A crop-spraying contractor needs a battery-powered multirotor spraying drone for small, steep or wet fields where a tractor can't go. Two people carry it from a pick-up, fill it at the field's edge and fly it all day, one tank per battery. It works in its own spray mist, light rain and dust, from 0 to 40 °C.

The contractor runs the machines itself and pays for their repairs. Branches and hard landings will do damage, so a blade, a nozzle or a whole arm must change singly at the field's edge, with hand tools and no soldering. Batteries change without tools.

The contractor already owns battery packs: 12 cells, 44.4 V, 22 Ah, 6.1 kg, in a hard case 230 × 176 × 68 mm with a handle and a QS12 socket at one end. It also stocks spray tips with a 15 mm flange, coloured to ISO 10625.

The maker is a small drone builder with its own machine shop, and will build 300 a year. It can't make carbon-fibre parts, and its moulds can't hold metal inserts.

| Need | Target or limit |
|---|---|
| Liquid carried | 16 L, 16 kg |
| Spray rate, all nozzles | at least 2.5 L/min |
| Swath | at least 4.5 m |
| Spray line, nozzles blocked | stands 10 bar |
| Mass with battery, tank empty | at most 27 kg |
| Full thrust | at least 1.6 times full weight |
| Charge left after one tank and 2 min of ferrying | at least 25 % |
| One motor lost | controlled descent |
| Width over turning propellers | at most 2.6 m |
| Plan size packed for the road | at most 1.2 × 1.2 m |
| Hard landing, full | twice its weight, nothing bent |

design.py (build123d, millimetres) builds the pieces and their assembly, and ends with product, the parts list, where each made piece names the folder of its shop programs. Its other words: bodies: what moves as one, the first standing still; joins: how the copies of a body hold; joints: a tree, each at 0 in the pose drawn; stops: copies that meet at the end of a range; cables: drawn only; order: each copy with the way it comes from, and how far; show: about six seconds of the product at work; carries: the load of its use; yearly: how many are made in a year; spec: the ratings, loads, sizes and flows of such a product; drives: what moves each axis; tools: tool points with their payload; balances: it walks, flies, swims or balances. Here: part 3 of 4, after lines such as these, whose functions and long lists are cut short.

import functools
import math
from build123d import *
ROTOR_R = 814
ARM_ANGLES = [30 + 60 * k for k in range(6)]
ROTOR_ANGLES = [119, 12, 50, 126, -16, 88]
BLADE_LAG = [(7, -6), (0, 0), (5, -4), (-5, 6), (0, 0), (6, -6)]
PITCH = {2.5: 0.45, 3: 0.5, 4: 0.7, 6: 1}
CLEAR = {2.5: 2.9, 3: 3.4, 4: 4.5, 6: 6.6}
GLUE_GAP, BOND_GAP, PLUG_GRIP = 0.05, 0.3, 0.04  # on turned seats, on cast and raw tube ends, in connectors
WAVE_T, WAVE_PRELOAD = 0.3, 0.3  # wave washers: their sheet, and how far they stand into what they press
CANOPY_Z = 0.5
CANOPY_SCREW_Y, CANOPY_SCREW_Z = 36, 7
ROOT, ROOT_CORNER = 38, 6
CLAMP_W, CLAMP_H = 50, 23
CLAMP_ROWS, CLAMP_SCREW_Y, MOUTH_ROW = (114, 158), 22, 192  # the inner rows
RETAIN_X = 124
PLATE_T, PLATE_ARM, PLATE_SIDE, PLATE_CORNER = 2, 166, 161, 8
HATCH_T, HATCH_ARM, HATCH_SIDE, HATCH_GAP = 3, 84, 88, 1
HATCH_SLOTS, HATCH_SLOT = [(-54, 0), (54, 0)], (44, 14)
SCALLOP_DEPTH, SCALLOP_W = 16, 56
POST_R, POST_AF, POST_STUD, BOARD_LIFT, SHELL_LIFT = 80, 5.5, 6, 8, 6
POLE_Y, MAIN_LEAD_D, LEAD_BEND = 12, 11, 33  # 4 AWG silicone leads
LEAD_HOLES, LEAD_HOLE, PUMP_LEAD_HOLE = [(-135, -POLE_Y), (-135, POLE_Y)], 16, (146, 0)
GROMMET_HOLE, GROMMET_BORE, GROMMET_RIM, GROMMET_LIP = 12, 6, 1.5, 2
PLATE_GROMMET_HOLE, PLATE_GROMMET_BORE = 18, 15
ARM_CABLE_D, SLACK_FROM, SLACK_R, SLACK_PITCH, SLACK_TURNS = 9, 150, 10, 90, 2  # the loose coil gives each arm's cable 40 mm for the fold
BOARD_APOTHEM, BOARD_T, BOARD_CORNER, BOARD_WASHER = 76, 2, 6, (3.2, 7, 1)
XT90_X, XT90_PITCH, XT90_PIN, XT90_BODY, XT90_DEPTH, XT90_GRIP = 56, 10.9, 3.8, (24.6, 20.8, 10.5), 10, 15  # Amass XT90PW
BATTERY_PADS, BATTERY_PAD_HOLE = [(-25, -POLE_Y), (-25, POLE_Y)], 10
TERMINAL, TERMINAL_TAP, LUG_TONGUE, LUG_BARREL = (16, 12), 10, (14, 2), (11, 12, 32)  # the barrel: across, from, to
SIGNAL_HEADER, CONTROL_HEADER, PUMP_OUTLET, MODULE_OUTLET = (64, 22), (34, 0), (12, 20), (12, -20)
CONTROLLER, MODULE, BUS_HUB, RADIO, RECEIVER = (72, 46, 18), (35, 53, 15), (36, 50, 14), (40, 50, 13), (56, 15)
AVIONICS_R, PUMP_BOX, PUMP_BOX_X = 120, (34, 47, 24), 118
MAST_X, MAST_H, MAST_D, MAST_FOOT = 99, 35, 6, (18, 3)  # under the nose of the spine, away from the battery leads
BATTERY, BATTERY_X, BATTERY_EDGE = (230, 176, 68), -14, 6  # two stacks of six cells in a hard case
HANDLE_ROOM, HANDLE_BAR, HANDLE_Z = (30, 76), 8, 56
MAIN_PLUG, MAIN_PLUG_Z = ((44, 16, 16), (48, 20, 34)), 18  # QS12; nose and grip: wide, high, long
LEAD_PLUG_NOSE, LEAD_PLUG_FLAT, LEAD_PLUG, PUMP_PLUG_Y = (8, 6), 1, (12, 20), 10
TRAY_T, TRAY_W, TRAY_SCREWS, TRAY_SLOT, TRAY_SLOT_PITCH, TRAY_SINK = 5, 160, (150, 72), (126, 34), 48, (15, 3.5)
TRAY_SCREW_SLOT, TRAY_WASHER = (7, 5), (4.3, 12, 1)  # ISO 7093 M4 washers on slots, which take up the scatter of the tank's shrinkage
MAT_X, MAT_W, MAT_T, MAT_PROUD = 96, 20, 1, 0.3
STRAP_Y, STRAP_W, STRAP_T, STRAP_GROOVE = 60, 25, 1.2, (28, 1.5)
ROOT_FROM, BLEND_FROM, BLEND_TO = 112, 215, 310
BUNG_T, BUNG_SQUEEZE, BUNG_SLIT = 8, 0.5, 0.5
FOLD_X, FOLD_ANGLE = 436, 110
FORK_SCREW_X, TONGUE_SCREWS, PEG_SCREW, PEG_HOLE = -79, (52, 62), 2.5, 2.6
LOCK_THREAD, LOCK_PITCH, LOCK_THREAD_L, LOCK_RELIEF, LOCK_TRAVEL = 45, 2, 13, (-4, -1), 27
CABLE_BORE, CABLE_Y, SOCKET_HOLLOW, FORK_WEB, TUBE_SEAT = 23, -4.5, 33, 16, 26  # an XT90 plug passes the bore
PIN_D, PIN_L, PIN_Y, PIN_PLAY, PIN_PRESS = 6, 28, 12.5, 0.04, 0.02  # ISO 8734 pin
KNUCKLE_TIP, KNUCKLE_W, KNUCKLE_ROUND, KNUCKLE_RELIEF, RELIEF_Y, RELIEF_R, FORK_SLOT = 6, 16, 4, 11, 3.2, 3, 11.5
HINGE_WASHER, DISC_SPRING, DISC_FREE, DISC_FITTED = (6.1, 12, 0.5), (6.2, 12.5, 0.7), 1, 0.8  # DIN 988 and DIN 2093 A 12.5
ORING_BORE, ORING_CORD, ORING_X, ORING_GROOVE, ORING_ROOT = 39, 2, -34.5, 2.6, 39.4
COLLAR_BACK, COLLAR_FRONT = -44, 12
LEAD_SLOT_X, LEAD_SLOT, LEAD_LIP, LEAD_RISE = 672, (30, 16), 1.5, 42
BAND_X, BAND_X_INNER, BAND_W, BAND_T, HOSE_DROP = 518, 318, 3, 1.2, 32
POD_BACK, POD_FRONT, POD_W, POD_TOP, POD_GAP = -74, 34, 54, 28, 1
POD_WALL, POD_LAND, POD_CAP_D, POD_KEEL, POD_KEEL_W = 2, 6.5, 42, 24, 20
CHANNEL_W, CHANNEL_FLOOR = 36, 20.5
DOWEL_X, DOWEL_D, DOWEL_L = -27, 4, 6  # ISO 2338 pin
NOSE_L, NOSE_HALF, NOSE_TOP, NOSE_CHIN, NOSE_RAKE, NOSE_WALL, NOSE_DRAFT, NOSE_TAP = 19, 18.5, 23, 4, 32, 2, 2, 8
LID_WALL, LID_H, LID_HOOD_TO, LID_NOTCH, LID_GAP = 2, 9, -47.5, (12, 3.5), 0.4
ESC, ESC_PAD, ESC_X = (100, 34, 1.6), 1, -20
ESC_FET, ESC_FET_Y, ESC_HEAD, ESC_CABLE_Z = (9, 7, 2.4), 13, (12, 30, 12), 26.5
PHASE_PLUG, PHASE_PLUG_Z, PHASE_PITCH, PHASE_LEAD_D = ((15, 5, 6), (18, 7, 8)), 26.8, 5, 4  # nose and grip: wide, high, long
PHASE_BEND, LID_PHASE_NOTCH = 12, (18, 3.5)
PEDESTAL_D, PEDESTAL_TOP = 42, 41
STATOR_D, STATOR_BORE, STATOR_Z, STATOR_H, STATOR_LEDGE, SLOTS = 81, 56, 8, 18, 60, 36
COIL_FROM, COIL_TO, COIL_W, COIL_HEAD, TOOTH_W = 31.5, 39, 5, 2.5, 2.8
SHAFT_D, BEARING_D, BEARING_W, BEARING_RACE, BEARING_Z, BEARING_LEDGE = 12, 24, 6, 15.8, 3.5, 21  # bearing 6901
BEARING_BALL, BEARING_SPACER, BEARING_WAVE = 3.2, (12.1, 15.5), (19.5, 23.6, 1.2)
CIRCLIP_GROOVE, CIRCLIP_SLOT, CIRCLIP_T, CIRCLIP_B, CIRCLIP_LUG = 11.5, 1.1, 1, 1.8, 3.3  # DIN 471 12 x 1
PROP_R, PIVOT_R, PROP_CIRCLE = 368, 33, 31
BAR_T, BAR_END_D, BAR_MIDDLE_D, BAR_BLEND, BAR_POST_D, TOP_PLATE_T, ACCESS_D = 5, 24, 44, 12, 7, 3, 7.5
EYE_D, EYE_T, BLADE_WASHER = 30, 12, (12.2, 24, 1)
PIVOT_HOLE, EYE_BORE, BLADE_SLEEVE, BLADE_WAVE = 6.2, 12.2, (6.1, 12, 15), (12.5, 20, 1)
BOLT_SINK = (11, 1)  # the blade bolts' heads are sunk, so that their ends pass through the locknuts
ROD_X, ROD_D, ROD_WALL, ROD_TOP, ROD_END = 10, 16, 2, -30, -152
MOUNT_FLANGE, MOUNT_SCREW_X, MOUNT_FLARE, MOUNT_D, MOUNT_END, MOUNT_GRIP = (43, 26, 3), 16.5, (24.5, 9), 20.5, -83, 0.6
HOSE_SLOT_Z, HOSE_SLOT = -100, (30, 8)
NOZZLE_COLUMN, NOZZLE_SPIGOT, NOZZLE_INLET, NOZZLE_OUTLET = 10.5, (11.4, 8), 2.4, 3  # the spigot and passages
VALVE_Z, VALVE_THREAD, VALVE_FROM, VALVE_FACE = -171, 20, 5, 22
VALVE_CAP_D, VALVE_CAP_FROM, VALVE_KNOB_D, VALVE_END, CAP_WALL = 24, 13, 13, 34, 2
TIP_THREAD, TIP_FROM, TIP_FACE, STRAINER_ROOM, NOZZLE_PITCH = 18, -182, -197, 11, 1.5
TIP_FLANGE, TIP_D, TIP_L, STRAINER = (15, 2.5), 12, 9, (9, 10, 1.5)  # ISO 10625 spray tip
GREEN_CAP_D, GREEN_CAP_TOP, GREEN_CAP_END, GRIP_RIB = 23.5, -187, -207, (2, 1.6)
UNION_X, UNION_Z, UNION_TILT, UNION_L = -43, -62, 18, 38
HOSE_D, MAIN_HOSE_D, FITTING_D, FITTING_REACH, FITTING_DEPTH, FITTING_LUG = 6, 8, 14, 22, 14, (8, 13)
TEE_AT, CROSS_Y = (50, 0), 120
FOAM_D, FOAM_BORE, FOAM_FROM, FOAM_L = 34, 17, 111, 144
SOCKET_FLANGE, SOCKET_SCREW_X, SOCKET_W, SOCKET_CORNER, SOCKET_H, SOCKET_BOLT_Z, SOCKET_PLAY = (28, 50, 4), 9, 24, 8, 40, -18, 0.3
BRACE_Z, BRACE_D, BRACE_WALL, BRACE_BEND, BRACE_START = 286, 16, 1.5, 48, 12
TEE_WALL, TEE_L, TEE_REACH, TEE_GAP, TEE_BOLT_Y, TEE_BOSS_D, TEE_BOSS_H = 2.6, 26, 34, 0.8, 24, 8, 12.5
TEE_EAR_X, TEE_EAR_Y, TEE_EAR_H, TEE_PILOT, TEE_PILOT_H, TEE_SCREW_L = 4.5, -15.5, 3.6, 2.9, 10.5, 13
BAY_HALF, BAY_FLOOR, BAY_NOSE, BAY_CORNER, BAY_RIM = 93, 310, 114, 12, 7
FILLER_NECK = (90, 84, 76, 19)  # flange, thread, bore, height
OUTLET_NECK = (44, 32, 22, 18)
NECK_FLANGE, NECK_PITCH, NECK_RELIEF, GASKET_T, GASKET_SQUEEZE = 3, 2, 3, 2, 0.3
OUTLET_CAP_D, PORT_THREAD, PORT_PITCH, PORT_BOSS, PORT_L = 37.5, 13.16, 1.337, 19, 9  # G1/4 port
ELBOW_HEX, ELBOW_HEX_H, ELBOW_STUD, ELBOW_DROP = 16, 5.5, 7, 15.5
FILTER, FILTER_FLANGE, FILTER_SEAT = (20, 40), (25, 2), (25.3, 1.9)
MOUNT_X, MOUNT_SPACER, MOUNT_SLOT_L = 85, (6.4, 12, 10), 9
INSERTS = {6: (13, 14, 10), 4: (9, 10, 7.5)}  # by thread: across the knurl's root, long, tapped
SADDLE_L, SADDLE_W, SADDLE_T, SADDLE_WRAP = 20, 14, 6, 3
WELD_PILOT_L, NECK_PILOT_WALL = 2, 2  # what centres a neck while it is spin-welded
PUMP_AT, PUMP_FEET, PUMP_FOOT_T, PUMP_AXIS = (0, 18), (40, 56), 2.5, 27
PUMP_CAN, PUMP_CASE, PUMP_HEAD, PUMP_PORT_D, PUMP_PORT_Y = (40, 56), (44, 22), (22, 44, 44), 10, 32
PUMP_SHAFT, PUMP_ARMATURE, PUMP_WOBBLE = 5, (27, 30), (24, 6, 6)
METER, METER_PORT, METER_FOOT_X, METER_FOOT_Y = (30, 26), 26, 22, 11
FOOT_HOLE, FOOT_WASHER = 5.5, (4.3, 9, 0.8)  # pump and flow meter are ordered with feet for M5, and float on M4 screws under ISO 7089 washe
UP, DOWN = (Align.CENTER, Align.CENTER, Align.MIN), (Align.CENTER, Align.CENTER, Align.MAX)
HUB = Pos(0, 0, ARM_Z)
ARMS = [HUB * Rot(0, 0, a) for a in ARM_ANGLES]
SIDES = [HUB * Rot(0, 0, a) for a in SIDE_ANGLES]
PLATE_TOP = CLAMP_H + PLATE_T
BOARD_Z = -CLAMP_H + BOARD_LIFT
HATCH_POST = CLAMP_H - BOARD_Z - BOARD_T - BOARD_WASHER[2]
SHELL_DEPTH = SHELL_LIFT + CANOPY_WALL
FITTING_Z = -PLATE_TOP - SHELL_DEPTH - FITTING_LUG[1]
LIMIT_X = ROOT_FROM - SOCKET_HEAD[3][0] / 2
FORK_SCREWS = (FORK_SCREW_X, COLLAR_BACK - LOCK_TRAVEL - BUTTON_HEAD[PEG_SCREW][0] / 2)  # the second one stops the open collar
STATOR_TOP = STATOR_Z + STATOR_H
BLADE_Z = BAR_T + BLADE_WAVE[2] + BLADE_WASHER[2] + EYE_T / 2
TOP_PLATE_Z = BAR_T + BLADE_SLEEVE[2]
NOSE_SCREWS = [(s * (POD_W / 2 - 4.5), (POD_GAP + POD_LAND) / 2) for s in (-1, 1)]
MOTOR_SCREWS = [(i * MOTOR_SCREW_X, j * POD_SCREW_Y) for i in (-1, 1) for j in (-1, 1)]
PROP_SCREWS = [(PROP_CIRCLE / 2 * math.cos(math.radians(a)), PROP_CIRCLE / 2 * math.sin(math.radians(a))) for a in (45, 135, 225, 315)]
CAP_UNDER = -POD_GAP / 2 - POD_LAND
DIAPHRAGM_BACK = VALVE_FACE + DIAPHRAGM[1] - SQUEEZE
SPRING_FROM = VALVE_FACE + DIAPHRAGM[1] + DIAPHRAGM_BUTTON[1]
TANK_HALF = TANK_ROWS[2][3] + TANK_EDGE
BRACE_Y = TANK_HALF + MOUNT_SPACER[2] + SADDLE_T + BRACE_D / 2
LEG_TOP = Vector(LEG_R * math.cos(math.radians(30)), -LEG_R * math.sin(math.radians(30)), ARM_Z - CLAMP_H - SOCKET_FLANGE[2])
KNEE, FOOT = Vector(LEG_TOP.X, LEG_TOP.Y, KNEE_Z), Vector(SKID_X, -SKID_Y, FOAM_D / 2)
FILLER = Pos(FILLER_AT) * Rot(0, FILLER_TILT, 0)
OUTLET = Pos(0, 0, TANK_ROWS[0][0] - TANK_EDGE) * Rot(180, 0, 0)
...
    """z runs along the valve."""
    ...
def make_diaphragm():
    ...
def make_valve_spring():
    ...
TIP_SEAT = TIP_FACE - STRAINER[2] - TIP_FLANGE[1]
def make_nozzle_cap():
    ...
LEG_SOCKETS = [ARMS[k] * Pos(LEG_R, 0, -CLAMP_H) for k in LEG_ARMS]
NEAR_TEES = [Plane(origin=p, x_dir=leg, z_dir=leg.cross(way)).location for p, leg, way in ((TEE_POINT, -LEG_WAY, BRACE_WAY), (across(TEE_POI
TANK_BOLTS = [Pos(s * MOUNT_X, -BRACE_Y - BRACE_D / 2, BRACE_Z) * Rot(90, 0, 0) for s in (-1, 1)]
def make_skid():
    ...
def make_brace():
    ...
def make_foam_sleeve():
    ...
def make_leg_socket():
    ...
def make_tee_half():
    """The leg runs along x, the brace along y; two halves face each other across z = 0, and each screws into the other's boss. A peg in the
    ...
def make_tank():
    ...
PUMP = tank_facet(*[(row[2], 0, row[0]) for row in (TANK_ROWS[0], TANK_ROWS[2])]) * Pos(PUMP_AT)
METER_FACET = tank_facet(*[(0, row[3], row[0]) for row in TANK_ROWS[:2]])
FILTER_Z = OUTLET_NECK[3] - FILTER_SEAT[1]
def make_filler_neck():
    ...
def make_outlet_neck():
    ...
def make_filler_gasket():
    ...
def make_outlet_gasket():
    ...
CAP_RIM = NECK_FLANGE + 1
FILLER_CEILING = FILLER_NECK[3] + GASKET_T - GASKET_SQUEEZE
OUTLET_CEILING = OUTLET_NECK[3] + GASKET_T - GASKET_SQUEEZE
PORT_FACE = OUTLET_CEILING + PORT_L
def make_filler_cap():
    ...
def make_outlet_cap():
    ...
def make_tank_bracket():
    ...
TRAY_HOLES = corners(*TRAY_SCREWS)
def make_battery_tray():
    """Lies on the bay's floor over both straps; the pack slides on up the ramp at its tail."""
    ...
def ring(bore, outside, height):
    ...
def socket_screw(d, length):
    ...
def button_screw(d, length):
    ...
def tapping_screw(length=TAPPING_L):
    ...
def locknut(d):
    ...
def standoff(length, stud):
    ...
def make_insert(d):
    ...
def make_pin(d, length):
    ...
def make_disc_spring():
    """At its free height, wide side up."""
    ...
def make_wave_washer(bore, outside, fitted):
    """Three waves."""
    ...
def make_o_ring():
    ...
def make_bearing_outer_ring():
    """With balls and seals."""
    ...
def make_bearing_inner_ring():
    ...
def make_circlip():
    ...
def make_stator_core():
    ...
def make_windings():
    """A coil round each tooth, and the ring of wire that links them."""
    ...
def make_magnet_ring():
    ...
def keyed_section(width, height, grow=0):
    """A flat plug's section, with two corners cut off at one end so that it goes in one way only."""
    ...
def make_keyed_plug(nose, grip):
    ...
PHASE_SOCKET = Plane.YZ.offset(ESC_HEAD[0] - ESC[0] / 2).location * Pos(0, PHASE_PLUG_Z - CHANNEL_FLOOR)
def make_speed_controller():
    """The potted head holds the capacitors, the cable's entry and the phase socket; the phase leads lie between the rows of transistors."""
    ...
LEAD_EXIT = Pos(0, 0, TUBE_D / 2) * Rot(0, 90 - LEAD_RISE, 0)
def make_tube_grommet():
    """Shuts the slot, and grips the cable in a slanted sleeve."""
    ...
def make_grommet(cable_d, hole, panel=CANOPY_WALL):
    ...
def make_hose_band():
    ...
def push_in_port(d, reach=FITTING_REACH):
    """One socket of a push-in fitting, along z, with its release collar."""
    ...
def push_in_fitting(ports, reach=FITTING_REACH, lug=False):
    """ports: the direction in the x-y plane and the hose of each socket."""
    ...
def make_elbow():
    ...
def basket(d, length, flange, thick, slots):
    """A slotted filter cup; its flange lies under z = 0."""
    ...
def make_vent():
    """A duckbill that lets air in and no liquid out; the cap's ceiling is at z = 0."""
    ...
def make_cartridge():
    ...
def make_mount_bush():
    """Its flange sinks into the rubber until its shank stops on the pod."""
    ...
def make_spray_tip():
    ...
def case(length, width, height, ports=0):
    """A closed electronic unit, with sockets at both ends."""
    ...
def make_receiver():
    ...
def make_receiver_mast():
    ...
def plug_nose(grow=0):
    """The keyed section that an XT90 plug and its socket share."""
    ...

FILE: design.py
def make_arm_socket():
    length, width, height = XT90_BODY
    with BuildPart() as socket:
        with Locations((-2.5, 0, 0)):
            Box(length + 2.5, width, height, align=(Align.MIN, Align.CENTER, Align.MIN))
        extrude(Pos(length, 0, 0) * plug_nose(), XT90_DEPTH, dir=(-1, 0, 0), mode=Mode.SUBTRACT)
        with Locations(*pairs([0], XT90_PITCH / 2)):
            Cylinder(XT90_PIN / 2 - 0.15, BOARD_T + 1, align=DOWN)
    return socket.part


def make_arm_plug():
    with BuildPart() as plug:
        extrude(plug_nose(PLUG_GRIP / 2), XT90_DEPTH, dir=(-1, 0, 0))
        extrude(plug_nose(1.2), XT90_GRIP, dir=(1, 0, 0))
    return plug.part


BATTERY_SOCKET = Plane(origin=(-BATTERY[0] / 2, 0, MAIN_PLUG_Z), x_dir=(0, -1, 0), z_dir=(-1, 0, 0)).location


def make_battery():
    """Handle and socket are at its tail."""
    length, width, height = BATTERY
    reach, span = HANDLE_ROOM
    with BuildPart() as pack:
        Box(length, width, height, align=UP)
        fillet(pack.edges(), BATTERY_EDGE)
        with BuildSketch(Plane.XY.offset(HANDLE_Z)):
            with Locations((-length / 2, 0)):
                RectangleRounded(2 * (reach + HANDLE_BAR), span + 2 * HANDLE_BAR, 2 * HANDLE_BAR)
                RectangleRounded(2 * reach, span, HANDLE_BAR, mode=Mode.SUBTRACT)
        extrude(amount=HANDLE_BAR / 2, both=True)
        extrude(BATTERY_SOCKET * keyed_section(*MAIN_PLUG[0][:2]), -MAIN_PLUG[0][2], mode=Mode.SUBTRACT)
    return pack.part


def make_battery_terminal():
    d, height = TERMINAL
    with BuildPart() as terminal:
        Cylinder(d / 2, height, align=UP)
        Cylinder(BATTERY_PAD_HOLE / 2 - 0.1, BOARD_T + 1, align=DOWN)
        holes([(0, 0)], 6, TERMINAL_TAP, Plane.XY.offset(height))
    return terminal.part


def make_cable_lug():
    (width, thick), (d, start, end) = LUG_TONGUE, LUG_BARREL
    with BuildPart() as lug:
        with BuildSketch():
            with Locations((-start / 2, 0)):
                SlotCenterToCenter(start, width)
            Circle(CLEAR[6] / 2, mode=Mode.SUBTRACT)
        extrude(amount=thick)
        with BuildSketch(Plane.YZ.offset(-end)):
            with Locations((0, d / 2)):
                Circle(d / 2)
        extrude(amount=end - start)
    return lug.part


def lead_plug_nose(grow=0):
    """The round section, with a flat for a key, that the pump's and the flow meter's plugs share with their sockets."""
    r = LEAD_PLUG_NOSE[0] / 2 + grow
    with BuildSketch() as nose:
        Circle(r)
        with Locations((r - LEAD_PLUG_FLAT, 0)):
            Rectangle(r, 2 * r, align=(Align.MIN, Align.CENTER), mode=Mode.SUBTRACT)
    return nose.sketch


def make_lead_plug():
    with BuildPart() as plug:
        Cylinder(LEAD_PLUG[0] / 2, LEAD_PLUG[1], align=UP)
        chamfer(plug.edges().sort_by(Axis.Z)[-1], 2)
        extrude(lead_plug_nose(PLUG_GRIP / 2), -LEAD_PLUG_NOSE[1])
    return plug.part


def make_battery_mat():
    with BuildPart() as mat:
        Box(MAT_W, TRAY_W, MAT_T, align=UP)
    return mat.part


def make_battery_strap():
    """Runs under the tray and round the pack's nose and tail."""
    with BuildPart() as strap:
        with BuildSketch(Plane.XZ):
            for grow, mode in ((STRAP_T, Mode.ADD), (0, Mode.SUBTRACT)):
                half, top = BATTERY[0] / 2 + grow, BATTERY_Z + BATTERY[2] + grow
                add(profile(both_sides([(half, STRAP_GROOVE[1] - grow), (half, top, BATTERY_EDGE + grow)]), Plane.XY), mode=mode)
        extrude(amount=STRAP_W / 2, both=True)
    return strap.part


PUMP_BACK = -PUMP_CAN[1] + 10
PUMP_FRONT = 10 + PUMP_CASE[1]
PUMP_PORT_X = PUMP_FRONT + PUMP_HEAD[0] / 2
PUMP_SOCKET = Pos(PUMP_BACK, PUMP_PLUG_Y, PUMP_AXIS) * Rot(0, -90, 0)
METER_SOCKET = Pos(0, 0, METER[1])


def make_pump():
    """Motor can, wobble case and valve head on four feet; x runs along the shaft."""
    can, case_r, shaft = PUMP_CAN[0] / 2, PUMP_CASE[0] / 2, PUMP_SHAFT / 2 + 0.05
    with BuildPart() as pump:
        with Locations(*corners(PUMP_FEET[0], PUMP_FEET[1] - 8)):
            Box(12, 20, PUMP_FOOT_T, align=UP)
        axis = Axis((0, 0, PUMP_AXIS), (1, 0, 0))
        revolve(Pos(0, 0, PUMP_AXIS) * along_x([(0, PUMP_BACK), (can - 3, PUMP_BACK), (can, PUMP_BACK + 3), (can, 10), (case_r, 10), (case_r, PUMP_FRONT), (0, PUMP_FRONT)]), axis)
        with Locations((-PUMP_FEET[0] / 2, 0, 0), (PUMP_FEET[0] / 2, 0, 0)):
            Box(12, PUMP_CAN[0] + 2, PUMP_AXIS, align=UP)
        with BuildSketch(Plane.YZ.offset(PUMP_FRONT)):
            with Locations((0, PUMP_AXIS)):
                RectangleRounded(*PUMP_HEAD[1:], 10)
        extrude(amount=PUMP_HEAD[0])
        with Locations(Pos(PUMP_PORT_X, 0, PUMP_AXIS) * Rot(90, 0, 0)):
            Cylinder(PUMP_PORT_D / 2, 2 * PUMP_PORT_Y)
            Cylinder(3, 2 * PUMP_PORT_Y, mode=Mode.SUBTRACT)
        room = PUMP_ARMATURE[0] / 2 + 0.6
        inside = [(0, PUMP_BACK + 2), (shaft, PUMP_BACK + 2), (shaft, PUMP_BACK + 8), (room, PUMP_BACK + 8), (room, 4), (shaft, 4), (shaft, 12), (case_r - 3, 12), (case_r - 3, PUMP_FRONT - 2), (0, PUMP_FRONT - 2)]
        revolve(Pos(0, 0, PUMP_AXIS) * along_x(inside), axis, mode=Mode.SUBTRACT)
        holes(corners(*PUMP_FEET), FOOT_HOLE, PUMP_FOOT_T, below(0))
        extrude(PUMP_SOCKET * lead_plug_nose(), -LEAD_PLUG_NOSE[1], mode=Mode.SUBTRACT)
    return pump.part


def make_pump_rotor():
    """Shaft, armature and the tilted bearing that rocks the pistons."""
    shaft, armature, start = PUMP_SHAFT / 2, PUMP_ARMATURE[0] / 2, 3.9 - PUMP_ARMATURE[1]
    with BuildPart() as rotor:
        revolve(along_x([(0, PUMP_BACK + 2.1), (shaft, PUMP_BACK + 2.1), (shaft, PUMP_BACK + 8.1), (5, PUMP_BACK + 8.1), (5, start), (armature, start), (armature, 3.9), (shaft, 3.9), (shaft, 22), (0, 22)]), Axis.X)
        with Locations(Pos(22, 0, 0) * Rot(0, 90 + PUMP_WOBBLE[2], 0)):
            Cylinder(PUMP_WOBBLE[0] / 2, PUMP_WOBBLE[1])
    return rotor.part


def make_pump_connector():
    with BuildPart() as connector:
        bore = (PUMP_PORT_D - PLUG_GRIP) / 2
        revolve(profile([(bore, -9), (FITTING_D / 2 + 1, -9), (FITTING_D / 2 + 1, 0), *push_in_port(MAIN_HOSE_D)[2:-1], (MAIN_HOSE_D / 2, FITTING_REACH), (MAIN_HOSE_D / 2, FITTING_REACH - FITTING_DEPTH),
                         (3, FITTING_REACH - FITTING_DEPTH), (3, 0), (bore, 0)]), Axis.Z)
    return connector.part


def make_flow_meter():
    d, height = METER
    with BuildPart() as meter:
        Cylinder(d / 2, height, align=UP)
        with Locations((-METER_FOOT_X / 2, 0, 0)):
            Box(METER_FOOT_X + 12, 2 * METER_FOOT_Y + 12, PUMP_FOOT_T, align=UP)
        with Locations(Pos(0, 0, height / 2) * Rot(90, 0, 0)):
            Cylinder(FITTING_D / 2, 2 * METER_PORT)
            Cylinder(MAIN_HOSE_D / 2, 2 * METER_PORT, mode=Mode.SUBTRACT)
        holes(pairs([-METER_FOOT_X], METER_FOOT_Y), FOOT_HOLE, PUMP_FOOT_T, below(0))
        extrude(METER_SOCKET * lead_plug_nose(), -LEAD_PLUG_NOSE[1], mode=Mode.SUBTRACT)
    return meter.part


# Places

FLIP = Rot(180, 0, 0)
TO_X = Rot(0, 90, 0)
FOLDS = [arm * Pos(FOLD_X, 0, 0) for arm in ARMS]
PODS = [arm * Pos(ROTOR_R, 0, 0) for arm in ARMS]
MOTORS = [pod * Pos(0, 0, POD_TOP) for pod in PODS]
ROTORS = [motor * Rot(0, 0, angle - arm) for motor, angle, arm in zip(MOTORS, ROTOR_ANGLES, ARM_ANGLES)]
PROPS = [rotor * Pos(0, 0, PEDESTAL_TOP) for rotor in ROTORS]
BLADES = [[prop * Rot(0, 0, a) * Pos(PIVOT_R, 0, BLADE_Z) * Rot(0, 0, lag) for a, lag in zip((0, 180), lags)] for prop, lags in zip(PROPS, BLADE_LAG)]
RODS = [pod * Pos(ROD_X, 0, 0) for pod in PODS]
NOSE = Plane.YZ.offset(POD_FRONT).location
UNION = Pos(UNION_X, 0, UNION_Z) * Rot(0, UNION_TILT, 0)
BANDS = [Pos(BAND_X_INNER if k == 3 else BAND_X, 0, 0) for k in range(6)]
HALVES = [Rot(0, 0, 0), Rot(0, 0, 180)]
TEES = [half * tee for half in HALVES for tee in NEAR_TEES]
TEE_SIDES = [Rot(0, 0, 0), Rot(0, 180, 0)]
TANK_MOUNTS = [half * bolt * Pos(0, 0, TANK_HALF - BRACE_Y - BRACE_D / 2) for half in HALVES for bolt in TANK_BOLTS]
SADDLE_BACK = Pos(0, 0, MOUNT_SPACER[2] + 2 * SADDLE_T + BRACE_D)
TRAY = Pos(BATTERY_X, 0, BAY_FLOOR)
PACK = TRAY * Pos(0, 0, BATTERY_Z)
PUMP_PORTS = [PUMP * Pos(PUMP_PORT_X, s * PUMP_PORT_Y, PUMP_AXIS) * Rot(-90 * s, 0, 0) for s in (-1, 1)]
FLOW_METER = METER_FACET * Pos(METER_FOOT_X, 0, 0)
UNIT_MOUNTS = [*[TRAY * Pos(place) for place in TRAY_HOLES], *[PUMP * Pos(foot) for foot in corners(*PUMP_FEET)], *[METER_FACET * Pos(foot) for foot in pairs([0], METER_FOOT_Y)]]
TANK_INSERTS = [*[(place, 6) for place in TANK_MOUNTS], *[(place, 4) for place in UNIT_MOUNTS]]
TANK_HOLES = [(place, neck[2] + 2 * NECK_PILOT_WALL) for place, neck in ((FILLER, FILLER_NECK), (OUTLET, OUTLET_NECK))]
ELBOW = OUTLET * Pos(0, 0, PORT_FACE) * Rot(0, 0, 215)
SHELL = HUB * Pos(0, 0, -PLATE_TOP)
DECK = HUB * Pos(0, 0, PLATE_TOP)
HATCH = HUB * Pos(0, 0, CLAMP_H + HATCH_T)
BOARD = HUB * Pos(0, 0, BOARD_Z)
TERMINALS = [BOARD * Pos(*pad, BOARD_T) for pad in BATTERY_PADS]
PLUG = Pos(XT90_X + XT90_BODY[0], 0, BOARD_Z + BOARD_T)
CONTROLLERS = [pod * Pos(ESC_X, 0, CHANNEL_FLOOR) for pod in PODS]
AVIONICS = {name: DECK * Rot(0, 0, angle) * Pos(AVIONICS_R, 0, 0) for name, angle in (("hub", 60), ("radio", 120), ("module", 240))}
MAST = DECK * Pos(MAST_X, 0, 0)


def at(points, z=0, turned=Rot(0, 0, 0)):
    return [Pos(x, y, z) * turned for x, y in points]


def on(frames, piece, places=(Pos(0, 0, 0),)):
    """A copy of the piece at each of the places, in each of the frames."""
    return [frame * place * piece for frame in frames for place in places]


if __name__ == "__main__":
    bearing_seats = [Pos(0, 0, BEARING_Z), Pos(0, 0, STATOR_TOP - BEARING_W)]
    hose_band = make_hose_band()
    assembly = Compound(children=[
        SHELL * make_bottom_plate(),  # Bottom plate-1
        HUB * Pos(0, 0, CLAMP_H) * make_top_plate(),  # Top plate-1
        HATCH * make_hatch(),  # Hatch-1
        HUB * Pos(0, 0, CANOPY_Z) * make_canopy(),  # Canopy-1
        *on(ARMS, make_arm_seal(), [SEAL, FLIP * SEAL]),  # Arm seal
        *on(SIDES, make_rim_seal()),  # Rim seal
        SHELL * make_lower_shell(),  # Lower shell-1
        *on(ARMS, make_lower_clamp(), [FLIP]),  # Lower clamp
        *on(ARMS, make_upper_clamp()),  # Upper clamp
        *on([SHELL], button_screw(3, 8), at(PLATE_SCREWS, 0, FLIP)),  # Plate screw
        *on([DECK], socket_screw(3, 35), at(PLATE_SCREWS)),  # Clamp screw
        *on(ARMS, socket_screw(3, 30), at(pairs([MOUTH_ROW], CLAMP_SCREW_Y), CLAMP_H)),  # Mouth screw
        *on(ARMS, socket_screw(3, 6), [Pos(LIMIT_X, 0, -ROOT / 2)]),  # Limit screw
        *on(ARMS, socket_screw(3, 10), [Pos(RETAIN_X, 0, CLAMP_H)]),  # Retaining screw
        *on(SIDES, make_canopy_bracket(), [Pos(0, CANOPY_SCREW_Y, -CLAMP_H)]),  # Canopy bracket
        *on([SHELL], button_screw(3, 6), at(BRACKET_SCREWS, 0, FLIP)),  # Bracket screw
        *on(SIDES, button_screw(3, 6), [canopy_wall(CANOPY_SCREW_Z)]),  # Canopy screw
        *on([HUB], standoff(BOARD_LIFT, 0), at(POSTS, -CLAMP_H)),  # Board standoff
        *on([SHELL], standoff(SHELL_LIFT, POST_STUD), at(POSTS, 0, FLIP)),  # Shell standoff
        *on([BOARD], ring(*BOARD_WASHER), at(POSTS, BOARD_T)),  # Board washer

        *on([BOARD], standoff(HATCH_POST, POST_STUD), at(POSTS, BOARD_T + BOARD_WASHER[2])),  # Hatch standoff
        *on([HATCH], button_screw(3, 10), at(POSTS)),  # Hatch screw
        *on([SHELL], button_screw(3, 5), at(POSTS, -SHELL_DEPTH, FLIP)),  # Shell screw
        *on([SHELL], make_grommet(MAIN_LEAD_D, LEAD_HOLE), at(LEAD_HOLES, -SHELL_LIFT)),  # Lead bushing
        SHELL * Pos(*PUMP_LEAD_HOLE, -SHELL_LIFT) * make_grommet(GROMMET_BORE, GROMMET_HOLE),  # Shell grommet-1
        *on([SHELL], make_grommet(PLATE_GROMMET_BORE, PLATE_GROMMET_HOLE, PLATE_T), at([*LEAD_HOLES, PUMP_LEAD_HOLE], PLATE_T)),  # Plate grommet
        BOARD * make_distribution_board(),  # Distribution board-1
        *on(TERMINALS, make_battery_terminal()),  # Battery terminal
        *on(TERMINALS, make_cable_lug(), [Pos(0, 0, TERMINAL[1])]),  # Cable lug
        *on(TERMINALS, socket_screw(6, 10), [Pos(0, 0, TERMINAL[1] + LUG_TONGUE[1])]),  # Terminal screw
        *on(ARMS, make_arm_socket(), [Pos(XT90_X, 0, BOARD_Z + BOARD_T)]),  # Arm socket
        *on(ARMS, make_arm_plug(), [PLUG]),  # Arm plug
        HUB * Pos(PUMP_BOX_X, 0, -CLAMP_H) * case(*PUMP_BOX, 3),  # Pump controller-1
        HATCH * case(*CONTROLLER, 4),  # Flight controller-1
        AVIONICS["module"] * case(*MODULE, 2),  # Power module-1
        AVIONICS["hub"] * case(*BUS_HUB, 4),  # Bus hub-1
        AVIONICS["radio"] * case(*RADIO, 3),  # Radio-1
        MAST * make_receiver_mast(),  # Receiver mast-1
        MAST * Pos(0, 0, MAST_H) * make_receiver(),  # Satellite receiver-1
        *on(ARMS, make_inner_arm(), [ARM_ROLL]),  # Inner arm
        *on(ARMS, make_root_bung(), [Plane.YZ.offset(ROOT_FROM).location]),  # Root bung
        *on(FOLDS, make_fork_socket()),  # Fork socket
        *on(FOLDS, button_screw(PEG_SCREW, 5), side_screws(FORK_SCREWS, SLEEVE_R)),  # Fork screw
        *on(FOLDS, make_pin(PIN_D, PIN_L), [Pos(0, PIN_Y, -PIN_L / 2)]),  # Hinge pin
        *on(FOLDS, ring(*HINGE_WASHER), [Pos(0, PIN_Y, CHEEKS[0]), Pos(0, PIN_Y, KNUCKLE_W / 2)]),  # Hinge washer
        *on(FOLDS, make_disc_spring(), [Pos(0, PIN_Y, CHEEKS[1] - DISC_FREE)]),  # Hinge spring
        *on(FOLDS, make_lock_collar(), [TO_X]),  # Lock collar
        *on(FOLDS, make_tongue_socket()),  # Tongue socket
        *on(FOLDS, make_o_ring(), [Pos(ORING_X, 0, 0) * TO_X]),  # Collar O-ring
        *on(FOLDS, button_screw(PEG_SCREW, 5), side_screws(TONGUE_SCREWS, SLEEVE_R)),  # Tongue screw
        *on(ARMS, make_outer_tube()),  # Outer tube
        *on(ARMS, make_tube_grommet(), [Pos(LEAD_SLOT_X, 0, 0)]),  # Tube grommet
        *[arm * band * hose_band for arm, band in zip(ARMS, BANDS)],  # Hose band
        *on(PODS, make_pod_body()),  # Pod body
        *on(PODS, make_pin(DOWEL_D, DOWEL_L), [Pos(DOWEL_X, 0, CHANNEL_FLOOR - DOWEL_L)]),  # Pod dowel
        *on(PODS, make_pod_cap()),  # Pod cap
        *on(PODS, socket_screw(4, 16), at(POD_CLAMP_SCREWS, CAP_UNDER, FLIP)),  # Pod screw
        *on(PODS, socket_screw(4, 35), at(MOTOR_SCREWS, POD_GAP / 2, FLIP)),  # Motor screw
        *on(CONTROLLERS, make_speed_controller()),  # Speed controller
        *on(CONTROLLERS, make_keyed_plug(*PHASE_PLUG), [PHASE_SOCKET]),  # Phase plug
        *on(PODS, make_pod_lid()),  # Pod lid
        *on(PODS, button_screw(3, 8), at(LID_SCREWS, POD_TOP + LID_WALL)),  # Lid screw
        *on(PODS, make_pod_nose(), [NOSE]),  # Pod nose
        *on([pod * NOSE for pod in PODS], socket_screw(3, 8), at(NOSE_SCREWS, NOSE_WALL)),  # Nose screw
        *on(MOTORS, make_motor_base()),  # Motor base
        *on(MOTORS, make_stator_core()),  # Stator core
        *on(MOTORS, make_windings()),  # Stator windings
        *on(MOTORS, make_bearing_outer_ring(), bearing_seats),  # Bearing outer ring
        *on(ROTORS, make_bearing_inner_ring(), bearing_seats),  # Bearing inner ring
        *on(ROTORS, ring(*BEARING_SPACER, STATOR_TOP - BEARING_Z - 2 * BEARING_W), [Pos(0, 0, BEARING_Z + BEARING_W)]),  # Bearing spacer
        *on(MOTORS, make_wave_washer(*BEARING_WAVE), [Pos(0, 0, WAVE_SEAT)]),  # Bearing spring
        *on(ROTORS, make_motor_bell()),  # Motor bell
        *on(ROTORS, make_magnet_ring()),  # Magnet ring
        *on(ROTORS, make_motor_shaft()),  # Motor shaft
        *on(ROTORS, make_circlip(), [Pos(0, 0, BEARING_Z - CIRCLIP_T)]),  # Circlip
        *on(PROPS, make_hub_bar()),  # Hub bar
        *on(PROPS, socket_screw(4, 12), at(PROP_SCREWS, BAR_T)),  # Hub screw
        *on(PROPS, make_hub_plate(), [Pos(0, 0, TOP_PLATE_Z)]),  # Hub plate
        *on(PROPS, ring(*BLADE_WASHER), at(PIVOTS, BAR_T + BLADE_WAVE[2]) + at(PIVOTS, TOP_PLATE_Z - BLADE_WASHER[2])),  # Blade washer
        *on(PROPS, make_wave_washer(*BLADE_WAVE), at(PIVOTS, BAR_T - WAVE_PRELOAD)),  # Blade spring
        *on(PROPS, ring(*BLADE_SLEEVE), at(PIVOTS, BAR_T)),  # Blade sleeve
        *on(PROPS, socket_screw(6, 30), at(PIVOTS, TOP_PLATE_Z + TOP_PLATE_T - BOLT_SINK[1])),  # Blade bolt
        *on(PROPS, locknut(6), at(PIVOTS, 0, FLIP)),  # Blade nut
        *on(sum(BLADES[0::2], []), make_clockwise_blade()),  # Clockwise blade
        *on(sum(BLADES[1::2], []), make_anticlockwise_blade()),  # Anticlockwise blade
        *on(RODS, make_rod_mount()),  # Rod mount
        *on(PODS, make_mount_bush(), at(MOUNT_SCREWS, -POD_KEEL - MOUNT_FLANGE[2], FLIP)),  # Mount bush
        *on(PODS, button_screw(3, 8), at(MOUNT_SCREWS, -POD_KEEL - MOUNT_FLANGE[2], FLIP)),  # Rod mount screw
        *on(RODS, make_drop_rod()),  # Drop rod
        *on(RODS, make_nozzle_body()),  # Nozzle body
        *on(RODS, make_cartridge(), [Pos(0, 0, ROD_END + NOZZLE_SPIGOT[1])]),  # Hose cartridge
        *on(RODS, button_screw(3, 8), [CUP_SCREW]),  # Nozzle screw
        *on(RODS, make_diaphragm(), [VALVE * Pos(0, 0, VALVE_FACE)]),  # Diaphragm
        *on(RODS, make_valve_spring(), [VALVE * Pos(0, 0, SPRING_FROM)]),  # Valve spring
        *on(RODS, make_valve_cap(), [VALVE]),  # Valve cap
        *on(RODS, basket(*STRAINER[:2], TIP_FLANGE[0], STRAINER[2], 4), [Pos(0, 0, TIP_FACE)]),  # Strainer
        *on(RODS, make_spray_tip(), [Pos(0, 0, TIP_SEAT)]),  # Spray tip
        *on(RODS, make_nozzle_cap()),  # Nozzle cap
        *on(PODS, push_in_fitting([(0, HOSE_D), (180, HOSE_D)], UNION_L / 2), [UNION]),  # Hose union
        *on([HUB], push_in_fitting([(0, HOSE_D), (90, MAIN_HOSE_D), (180, HOSE_D), (270, HOSE_D)], lug=True), [Pos(*FITTINGS[0], FITTING_Z), Pos(*FITTINGS[2], FITTING_Z) * HALVES[1]]),  # Hose cross
        HUB * Pos(*TEE_AT, FITTING_Z) * push_in_fitting([(a, MAIN_HOSE_D) for a in (0, 90, 270)], lug=True),  # Hose tee-1
        *on([SHELL], tapping_screw(), at(FITTINGS, -SHELL_LIFT)),  # Fitting screw
        *on(LEG_SOCKETS, make_leg_socket()),  # Leg socket
        *on(LEG_SOCKETS, socket_screw(3, 10), at(SOCKET_SCREWS, -SOCKET_FLANGE[2], FLIP)),  # Leg socket screw
        *on(LEG_SOCKETS, socket_screw(4, 30), [Pos(0, SOCKET_W / 2, SOCKET_BOLT_Z) * Rot(-90, 0, 0)]),  # Leg bolt
        *on(LEG_SOCKETS, locknut(4), [Pos(0, -SOCKET_W / 2, SOCKET_BOLT_Z) * Rot(90, 0, 0)]),  # Leg nut
        *on(HALVES, make_skid()),  # Skid
        *on(HALVES, make_foam_sleeve(), [Pos(s * FOAM_FROM, FOOT.Y, FOOT.Z) * Rot(0, 90 * s, 0) for s in (1, -1)]),  # Foam sleeve
        *on(HALVES, make_brace()),  # Brace
        *on(TEES, make_tee_half(), TEE_SIDES),  # Tee half
        *on(TEES, tapping_screw(TEE_SCREW_L), [side * Pos(TEE_EAR_X, TEE_EAR_Y, TEE_EAR_H) for side in TEE_SIDES]),  # Tee screw
        *on(TEES, socket_screw(3, 30), [Pos(0, TEE_BOLT_Y, TEE_BOSS_H)]),  # Brace screw
        *on(TEES, locknut(3), [Pos(0, TEE_BOLT_Y, -TEE_BOSS_H) * FLIP]),  # Brace nut
        Pos(0, 0, 0) * make_tank(),  # Tank-1
        *on(TANK_MOUNTS, make_insert(6)),  # Mount insert
        *on(TANK_MOUNTS, ring(*MOUNT_SPACER)),  # Mount spacer
        *on(TANK_MOUNTS, make_tank_bracket(), [Pos(0, 0, MOUNT_SPACER[2]), SADDLE_BACK * FLIP]),  # Tank bracket
        *on(TANK_MOUNTS, button_screw(6, 45), [SADDLE_BACK]),  # Tank bolt
        *on(UNIT_MOUNTS, make_insert(4)),  # Screw insert
        *on(UNIT_MOUNTS[:4], ring(*TRAY_WASHER), [Pos(0, 0, TRAY_T - TRAY_SINK[1])]),  # Tray washer
        *on(UNIT_MOUNTS[:4], button_screw(4, 8), [Pos(0, 0, TRAY_T - TRAY_SINK[1] + TRAY_WASHER[2])]),  # Tray screw
        *on(UNIT_MOUNTS[4:], ring(*FOOT_WASHER), [Pos(0, 0, PUMP_FOOT_T)]),  # Foot washer
        *on(UNIT_MOUNTS[4:], button_screw(4, 10), [Pos(0, 0, PUMP_FOOT_T + FOOT_WASHER[2])]),  # Pump screw
        FILLER * make_filler_neck(),  # Filler neck-1
        FILLER * Pos(0, 0, FILLER_CEILING - GASKET_T) * make_filler_gasket(),  # Filler gasket-1
        FILLER * make_filler_cap(),  # Filler cap-1
        FILLER * Pos(0, 0, FILLER_CEILING) * make_vent(),  # Vent valve-1
        OUTLET * make_outlet_neck(),  # Outlet neck-1
        OUTLET * Pos(0, 0, FILTER_Z) * FLIP * basket(*FILTER, *FILTER_FLANGE, 10),  # Tank filter-1
        OUTLET * Pos(0, 0, OUTLET_CEILING - GASKET_T) * make_outlet_gasket(),  # Outlet gasket-1
        OUTLET * make_outlet_cap(),  # Outlet cap-1
        ELBOW * make_elbow(),  # Outlet elbow-1
        FLOW_METER * make_flow_meter(),  # Flow meter-1
        PUMP * make_pump(),  # Pump-1
        PUMP * Pos(0, 0, PUMP_AXIS) * make_pump_rotor(),  # Pump rotor-1
        *on(PUMP_PORTS, make_pump_connector()),  # Pump connector
        PUMP * PUMP_SOCKET * make_lead_plug(),  # Pump plug-1
        FLOW_METER * METER_SOCKET * make_lead_plug(),  # Meter plug-1
        TRAY * make_battery_tray(),  # Battery tray-1
        *on([PACK], make_battery_mat(), at([(-MAT_X, 0), (MAT_X, 0)], -MAT_T)),  # Battery mat
        PACK * make_battery(),  # Battery-1
        *on([TRAY], make_battery_strap(), at(pairs([0], STRAP_Y))),  # Battery strap
        PACK * BATTERY_SOCKET * make_keyed_plug(*MAIN_PLUG),  # Battery plug-1
    ])


# Cables and hoses

ORIGIN = Pos(0, 0, 0)
X, Y, Z, BACK_X, BACK_Y, BACK_Z = (1, 0, 0), (0, 1, 0), (0, 0, 1), (-1, 0, 0), (0, -1, 0), (0, 0, -1)
PLUG_BACK, BOARD_TOP = XT90_X + XT90_BODY[0] + XT90_GRIP, BOARD_Z + BOARD_T
ESC_BACK = ROTOR_R + ESC_X - ESC[0] / 2
SOCKET_FLOOR = FITTING_REACH - FITTING_DEPTH
PORT_Z, PUMP_BOX_Z = HATCH_T - PLATE_T + CONTROLLER[2] / 2, PUMP_BOX[2] / 2 - CLAMP_H


def point(frame, place, way=X):
    return [round(v, 2) for v in (frame * Pos(place)).position], [round(v, 3) for v in ((frame * Pos(way)).position - frame.position).normalized()]


def via(frame, place, way=X, body="frame"):
    return [body, *point(frame, place, way)]


def cable(d, finish, *through):
    return {"d": d, "finish": finish, "through": list(through)}


def arm_leads(k):
    """One sheathed cable from the arm's plug to the speed controller, its throttle tail to the board's header, and the motor's three phases."""
    arm, outer = ARMS[k], f"arm {k + 1}"
    quarters = [Rot(90 * n, 0, 0) * Pos(SLACK_FROM + n * SLACK_PITCH / 4, 0, -SLACK_R) for n in range(4 * SLACK_TURNS + 1)]
    coil = [via(arm * quarter, (0, 0, 0), (SLACK_PITCH, math.tau * SLACK_R, 0)) for quarter in quarters]
    main = cable(ARM_CABLE_D, "black rubber", via(arm, (PLUG_BACK, 0, PLUG_Z)), via(arm, (ROOT_FROM + BUNG_T, 0, PLUG_Z)), *coil, via(arm, (FOLD_X - 30, CABLE_Y, 0)),
                 via(arm, (FOLD_X + 30, CABLE_Y, 0), X, outer), via(arm, (LEAD_SLOT_X - 55, 0, -5), X, outer), via(arm * Pos(LEAD_SLOT_X, 0, 0) * LEAD_EXIT, (0, 0, 0), Z, outer),
                 via(arm, (LEAD_SLOT_X + 38, 0, 32), X, outer), via(arm, (ESC_BACK - 5, 0, ESC_CABLE_Z), X, outer), via(arm, (ESC_BACK, 0, ESC_CABLE_Z), X, outer))
    tail = cable(2.5, "black rubber", via(arm, (*SIGNAL_HEADER, BOARD_TOP), Z), via(arm, (SIGNAL_HEADER[0] + 9, SIGNAL_HEADER[1] - 1, -4), (1, -0.2, 0)),
                 via(arm, (PLUG_BACK + 10, ARM_CABLE_D / 2, PLUG_Z), (1, -0.6, 0)))
    plug, lane, coil_x, coil_z = CONTROLLERS[k] * PHASE_SOCKET, PHASE_PLUG_Z - POD_TOP, -COIL_FROM - 1, STATOR_Z - COIL_HEAD
    rise = math.acos(1 - (coil_z - lane) / PHASE_BEND)
    phases = [cable(PHASE_LEAD_D, "black rubber", via(plug, (y, 0, PHASE_PLUG[1][2]), Z, outer), via(MOTORS[k], (coil_x - PHASE_BEND * math.sin(rise), y, lane), X, outer),
                    via(MOTORS[k], (coil_x, y, coil_z), (math.cos(rise), 0, math.sin(rise)), outer)) for y in (-PHASE_PITCH, 0, PHASE_PITCH)]
    return [main, tail, *phases]


def arm_hoses(k):
    """From a cross under the hub to the union, and on into the drop rod."""
    arm, outer, side = ARMS[k], f"arm {k + 1}", 1 if k < 3 else -1
    cross, ahead = HUB * Pos(TEE_AT[0], side * CROSS_Y, FITTING_Z), round(math.cos(math.radians(ARM_ANGLES[k])))
    way = (ahead, 0, 0) if ahead else (0, side, 0)
    start = [via(cross, Vector(way) * reach, way) for reach in (SOCKET_FLOOR, FITTING_REACH + 4)]
    if ahead:
        start.append(via(HUB, (ahead * LEG_TOP.X, side * (CROSS_Y + 2), FITTING_Z + 1), (ahead, side * 0.1, 0)))
    union, floor = PODS[k] * UNION, UNION_L / 2 - FITTING_DEPTH
    feed = cable(HOSE_D, "clear", *start, via(arm, (BAND_X_INNER, 0, -HOSE_DROP)), via(arm, (FOLD_X - 60, 0, -HOSE_DROP - 1)), via(arm, (BAND_X, 0, -HOSE_DROP), X, outer),
                 via(arm, (LEAD_SLOT_X + 15, 0, -43), (1, 0, -0.14), outer), via(union, (-UNION_L / 2 - 3, 0, 0), X, outer), via(union, (-floor, 0, 0), X, outer))
    drop = cable(HOSE_D, "clear", via(union, (floor, 0, 0), X, outer), via(union, (UNION_L / 2 + 1, 0, 0), X, outer), via(RODS[k], (-ROD_D / 2 + 1, 0, HOSE_SLOT_Z), (0.55, 0, -1), outer),
                 via(RODS[k], (0, 0, HOSE_SLOT_Z - 26), BACK_Z, outer), via(RODS[k], (0, 0, CARTRIDGE_FLOOR + 2), BACK_Z, outer))
    return [feed, drop]


TEE = HUB * Pos(*TEE_AT, FITTING_Z)
METER_AXIS = FLOW_METER * Pos(0, 0, METER[1] / 2)
MAIN_HOSES = [
    cable(MAIN_HOSE_D, "black rubber", via(ELBOW, (SOCKET_FLOOR, 0, ELBOW_DROP)), via(ELBOW, (FITTING_REACH + 4, 0, ELBOW_DROP)), via(ORIGIN, (-68, 62, 132), (0, 1, 0.7)),
          via(METER_AXIS, (0, METER_PORT + 3, 0), BACK_Y), via(METER_AXIS, (0, METER_PORT - FITTING_DEPTH, 0), BACK_Y)),
    cable(MAIN_HOSE_D, "black rubber", via(METER_AXIS, (0, FITTING_DEPTH - METER_PORT, 0), BACK_Y), via(METER_AXIS, (0, -METER_PORT - 3, 0), BACK_Y), via(ORIGIN, (85, 105, 156), (1, -0.3, 0)),
          via(PUMP_PORTS[1], (0, 0, FITTING_REACH + 3), BACK_Z), via(PUMP_PORTS[1], (0, 0, SOCKET_FLOOR), BACK_Z)),
    cable(MAIN_HOSE_D, "black rubber", via(PUMP_PORTS[0], (0, 0, SOCKET_FLOOR), Z), via(PUMP_PORTS[0], (0, 0, FITTING_REACH + 3), Z), via(ORIGIN, (145, -72, 205), (0.7, 0, 1)), via(ORIGIN, (208, -72, 320), Z),
          via(ORIGIN, (160, -62, 425), (-1, 0.3, 1.1)), via(TEE, (FITTING_REACH + 4, 0, 0), BACK_X), via(TEE, (SOCKET_FLOOR, 0, 0), BACK_X)),
    *[cable(MAIN_HOSE_D, "black rubber", via(TEE, (0, s * SOCKET_FLOOR, 0), (0, s, 0)), via(TEE, (0, s * (CROSS_Y - SOCKET_FLOOR), 0), (0, s, 0))) for s in (-1, 1)],
]
LUG_Z = BOARD_TOP + TERMINAL[1] + LUG_BARREL[0] / 2
BATTERY_LEADS = [
    cable(MAIN_LEAD_D, finish, via(PACK * BATTERY_SOCKET, (-y, 0, MAIN_PLUG[1][2]), Z), via(ORIGIN, (-198, y, 368), Z), via(ORIGIN, (-168, y, 424), (0.9, 0, 1)), via(HUB, (x, y, -PLATE_TOP - SHELL_DEPTH - 5), Z),
          via(HUB, (x, y, LUG_Z - LEAD_BEND), Z), via(HUB, (x + LEAD_BEND, y, LUG_Z)), via(HUB, (pad[0] - LUG_BARREL[2], y, LUG_Z)))
    for (x, y), pad, finish in zip(LEAD_HOLES, BATTERY_PADS, ("red rubber", "black rubber"))
]
FRONT_SLOT, BACK_SLOT, FRONT_PORT, BACK_PORT = HATCH_SLOTS[1][0], HATCH_SLOTS[0][0], CONTROLLER[0] / 2, -CONTROLLER[0] / 2
PUMP_BOX_BACK, PUMP_BOX_FRONT = PUMP_BOX_X - PUMP_BOX[0] / 2, PUMP_BOX_X + PUMP_BOX[0] / 2


def down_the_nose(y):
    """Out through the grommet in the nose, and down behind the spout."""
    x = PUMP_LEAD_HOLE[0]
    return [via(SHELL, (x, y, PLATE_T + 2), BACK_Z), via(SHELL, (x, y, -SHELL_DEPTH - 5), BACK_Z), via(ORIGIN, (165, 66 + 2 * y, 415), (0.6, 0.4, -1)), via(ORIGIN, (207, 72 + 2 * y, 320), BACK_Z)]


HUB_LEADS = [
    cable(3, "grey rubber", via(HUB, (*CONTROL_HEADER, BOARD_TOP), Z), via(DECK, (FRONT_SLOT, -4, -PLATE_T - 2), Z), via(DECK, (FRONT_SLOT - 11, -4, PORT_Z), BACK_X), via(DECK, (FRONT_PORT, -4, PORT_Z), BACK_X)),
    cable(2.5, "grey rubber", via(DECK, (FRONT_PORT, 4, PORT_Z)), via(DECK, (FRONT_SLOT - 11, 4, PORT_Z)), via(DECK, (FRONT_SLOT, 4, -PLATE_T - 2), BACK_Z), via(HUB, (POST_R, 10, -4), (1, 0, -0.5)), via(HUB, (PUMP_BOX_BACK, 10, PUMP_BOX_Z))),
    cable(3.5, "red rubber", via(HUB, (*PUMP_OUTLET, BOARD_TOP), Z), via(HUB, (35, 10, 8), (1, -0.6, 0)), via(HUB, (POST_R, -10, -3), (1, 0, -0.4)), via(HUB, (PUMP_BOX_BACK, -10, PUMP_BOX_Z))),
    cable(3, "red rubber", via(HUB, (*MODULE_OUTLET, BOARD_TOP), Z), via(HUB, (-20, -22, 10), BACK_X), via(DECK, (BACK_SLOT, -15, -PLATE_T - 1), Z), via(DECK, (BACK_SLOT - 4, -38, 22), BACK_Y),
          via(AVIONICS["module"], (-MODULE[0] / 2, -11, MODULE[2] / 2))),
    cable(3, "black rubber", via(AVIONICS["module"], (-MODULE[0] / 2, 11, MODULE[2] / 2), BACK_X), via(DECK, (BACK_PORT - 11, -28, PORT_Z), Y), via(DECK, (BACK_PORT, -13, PORT_Z))),
    cable(3, "black rubber", via(AVIONICS["radio"], (-RADIO[0] / 2, 0, RADIO[2] / 2), BACK_X), via(DECK, (BACK_PORT - 13, 30, PORT_Z), BACK_Y), via(DECK, (BACK_PORT, 13, PORT_Z))),
    cable(3, "black rubber", via(AVIONICS["hub"], (-BUS_HUB[0] / 2, 5, BUS_HUB[2] / 2), BACK_X), via(DECK, (FRONT_PORT + 13, 30, PORT_Z), BACK_Y), via(DECK, (FRONT_PORT, 13, PORT_Z), BACK_X)),
    cable(3, "black rubber", via(MAST, (-RECEIVER[0] / 2, 0, MAST_H + 5), BACK_X), via(DECK, (FRONT_PORT + 20, -9, 25), (0, -0.4, -1)), via(DECK, (FRONT_PORT, -13, PORT_Z), BACK_X)),
    cable(3.5, "black rubber", via(HUB, (PUMP_BOX_FRONT, -1.3, PUMP_BOX_Z)), *down_the_nose(-1.3), via(PUMP * PUMP_SOCKET, (0, 0, LEAD_PLUG[1] + 8), BACK_Z), via(PUMP * PUMP_SOCKET, (0, 0, LEAD_PLUG[1]), BACK_Z)),
    cable(2.5, "black rubber", via(AVIONICS["hub"], (-BUS_HUB[0] / 2, -15, BUS_HUB[2] / 2), BACK_X), via(DECK, (90, 28, 8), (1, -0.6, 0)), via(DECK, (PLATE_SIDE - SCALLOP_DEPTH + 5, 2, -PLATE_T), BACK_Z), *down_the_nose(1.7),
          via(ORIGIN, (130, 125, 205), (-1, 0, -0.6)), via(FLOW_METER * METER_SOCKET, (0, -25, LEAD_PLUG[1] + 12), Y), via(FLOW_METER * METER_SOCKET, (0, 0, LEAD_PLUG[1]), BACK_Z)),
]


# The product


def made(name, material, finish, **more):
    return {name: {"folder": name.lower().replace(" ", "_"), "material": material, "finish": finish, **more}}


def bought(name, what, material=None, finish=None, grams=None, **more):
    known = {key: value for key, value in (("material", material), ("finish", finish), ("grams", grams)) if value}
    return {name: {"bought": what, **known, **more}}


def thread(male, d, pitch, start, end):
    return {"male": male, "d": d, "pitch": pitch, "from": list(start), "to": list(end)}


def on_z(male, d, pitch, start, end):
    return thread(male, d, pitch, (0, 0, start), (0, 0, end))


def post_threads(length, stud):
    return [on_z(False, 3, 0.5, length, max(length - 10, 1) if stud else 0)] + [on_z(True, 3, 0.5, 0, -stud)] * bool(stud)


ALUMINIUM, PROFILE, NYLON, LAMINATE = "aluminium 6061-T6", "aluminium 6063-T6", "PA6-GF30", "phenolic laminate"
ANODISED, BLACK, CARBON, RED, WHITE = "black anodised", "black plastic", "#1d1d1f plastic", "#f0101e plastic", "#ece6df plastic"
MOTOR = "outrunner motor kit 8118, 100 KV, 44 V 80 A: wound stator and magnet ring"
PUMP_UNIT = "diaphragm pump with its brushed DC motor, 12 V 40 W, 3.5 L/min, 10 bar"
PIECES = {
    **made("Bottom plate", ALUMINIUM, ANODISED), **made("Top plate", ALUMINIUM, ANODISED), **made("Hatch", LAMINATE, CARBON),
    **made("Canopy", "ASA", RED), **made("Lower shell", "ASA", RED), **made("Arm seal", "rubber EPDM", "black rubber"),
    **made("Lower clamp", PROFILE, ANODISED), **made("Upper clamp", PROFILE, ANODISED), **made("Canopy bracket", PROFILE, ANODISED),

    **made("Distribution board", "FR4", "green"),
    **made("Inner arm", "aluminium A356", "#1d1d1f paint"), **made("Root bung", "foam", "#262626 rubber"), **made("Outer tube", ALUMINIUM, ANODISED),
    **made("Fork socket", ALUMINIUM, ANODISED),
    **made("Tongue socket", ALUMINIUM, ANODISED, threads=[thread(True, LOCK_THREAD, LOCK_PITCH, (1, 0, 0), (LOCK_THREAD_L, 0, 0))]),
    **made("Lock collar", ALUMINIUM, ANODISED, threads=[on_z(False, LOCK_THREAD, LOCK_PITCH, COLLAR_FRONT, LOCK_RELIEF[1])]),
    **made("Pod body", PROFILE, ANODISED), **made("Pod cap", PROFILE, ANODISED), **made("Pod lid", NYLON, BLACK), **made("Pod nose", NYLON, BLACK),
    **made("Motor base", ALUMINIUM, ANODISED), **made("Motor bell", ALUMINIUM, ANODISED), **made("Motor shaft", "stainless steel 303", "stainless steel"),
    **made("Hub bar", "aluminium 7075-T6", ANODISED), **made("Hub plate", "aluminium 7075-T6", ANODISED),
    **made("Clockwise blade", NYLON, "#4a4646 plastic"), **made("Anticlockwise blade", NYLON, "#4a4646 plastic"),
    **made("Rod mount", "rubber EPDM", "black rubber"), **made("Drop rod", LAMINATE, CARBON),
    **made("Nozzle body", "PP-GF30", BLACK, threads=[on_z(True, TIP_THREAD, NOZZLE_PITCH, TIP_FACE, GREEN_CAP_TOP), thread(True, VALVE_THREAD, NOZZLE_PITCH, (VALVE_FACE, 0, VALVE_Z), (VALVE_CAP_FROM, 0, VALVE_Z))]),
    **made("Valve cap", "PP-GF30", BLACK, threads=[on_z(False, VALVE_THREAD, NOZZLE_PITCH, VALVE_CAP_FROM, DIAPHRAGM_BACK)]),
    **made("Nozzle cap", "PP", "#14a85a plastic", threads=[on_z(False, TIP_THREAD, NOZZLE_PITCH, GREEN_CAP_TOP, TIP_SEAT)]),
    **made("Diaphragm", "rubber FKM", "black rubber"), **made("Valve spring", "stainless steel 304", "stainless steel"),
    **made("Leg socket", ALUMINIUM, ANODISED), **made("Skid", ALUMINIUM, "black paint"), **made("Brace", ALUMINIUM, "black paint"),
    **made("Foam sleeve", "foam", "#262626 rubber"), **made("Tee half", NYLON, BLACK),
    **made("Tank", "HDPE", WHITE), **made("Tank bracket", PROFILE, ANODISED),
    **made("Filler neck", "HDPE", WHITE, threads=[on_z(True, FILLER_NECK[1], NECK_PITCH, FILLER_NECK[3], NECK_FLANGE + NECK_RELIEF)]),
    **made("Outlet neck", "HDPE", WHITE, threads=[on_z(True, OUTLET_NECK[1], NECK_PITCH, OUTLET_NECK[3], NECK_FLANGE + NECK_RELIEF)]),
    **made("Filler cap", "PP", "#1558b8 plastic", threads=[on_z(False, FILLER_NECK[1], NECK_PITCH, CAP_RIM, FILLER_CEILING)]),
    **made("Outlet cap", "PP", WHITE, threads=[on_z(False, OUTLET_NECK[1], NECK_PITCH, CAP_RIM, OUTLET_CEILING), on_z(False, PORT_THREAD, PORT_PITCH, PORT_FACE, OUTLET_CEILING)]),
    **made("Filler gasket", "silicone", "white rubber"), **made("Outlet gasket", "silicone", "white rubber"),
    **made("Battery tray", LAMINATE, CARBON),
    **{name: {"bought": size, "finish": "blackened steel"} for name, size in {
        "Canopy screw": "ISO7380 M3x6", "Lid screw": "ISO7380 M3x8", "Pod screw": "ISO4762 M4x16", "Motor screw": "ISO4762 M4x35", "Blade bolt": "ISO4762 M6x30", "Blade nut": "ISO7040 M6",
        "Rod mount screw": "ISO7380 M3x8", "Tank bolt": "ISO7380 M6x45", "Brace screw": "ISO4762 M3x30", "Brace nut": "ISO10511 M3", "Leg socket screw": "ISO4762 M3x10"}.items()},
    **{name: {"bought": size, "finish": "stainless steel"} for name, size in {
        "Plate screw": "ISO7380 M3x8", "Clamp screw": "ISO4762 M3x35", "Mouth screw": "ISO4762 M3x30", "Limit screw": "ISO4762 M3x6", "Retaining screw": "ISO4762 M3x10", "Bracket screw": "ISO7380 M3x6",
        "Hatch screw": "ISO7380 M3x10", "Shell screw": "ISO7380 M3x5", "Fork screw": "ISO7380 M2.5x5", "Tongue screw": "ISO7380 M2.5x5", "Nose screw": "ISO4762 M3x8", "Hub screw": "ISO4762 M4x12",
        "Nozzle screw": "ISO7380 M3x8", "Leg bolt": "ISO4762 M4x30", "Leg nut": "ISO10511 M4",
        "Tee screw": "TAPPING 3.5x13", "Fitting screw": "TAPPING 3.5x9.5", "Tray screw": "ISO7380 M4x8", "Pump screw": "ISO7380 M4x10", "Foot washer": "ISO7089 M4",
        "Terminal screw": "ISO4762 M6x10", "Pod dowel": "ISO2338 4x6"}.items()},
    **bought("Mount insert", "blind knurled heat-set insert M6, 13 x 14", "brass", "brass", 12, threads=[on_z(False, 6, PITCH[6], 0, -INSERTS[6][2])]),
    **bought("Screw insert", "blind knurled heat-set insert M4, 9 x 10", "brass", "brass", 4, threads=[on_z(False, 4, PITCH[4], 0, -INSERTS[4][2])]),
    **bought("Tray washer", "large washer ISO7093 M4, 12 x 1, stainless", "stainless steel", "stainless steel", 0.8),
    **bought("Mount spacer", "aluminium round spacer M6 x 10, plain, outside 12", "aluminium", ANODISED, 2.2),
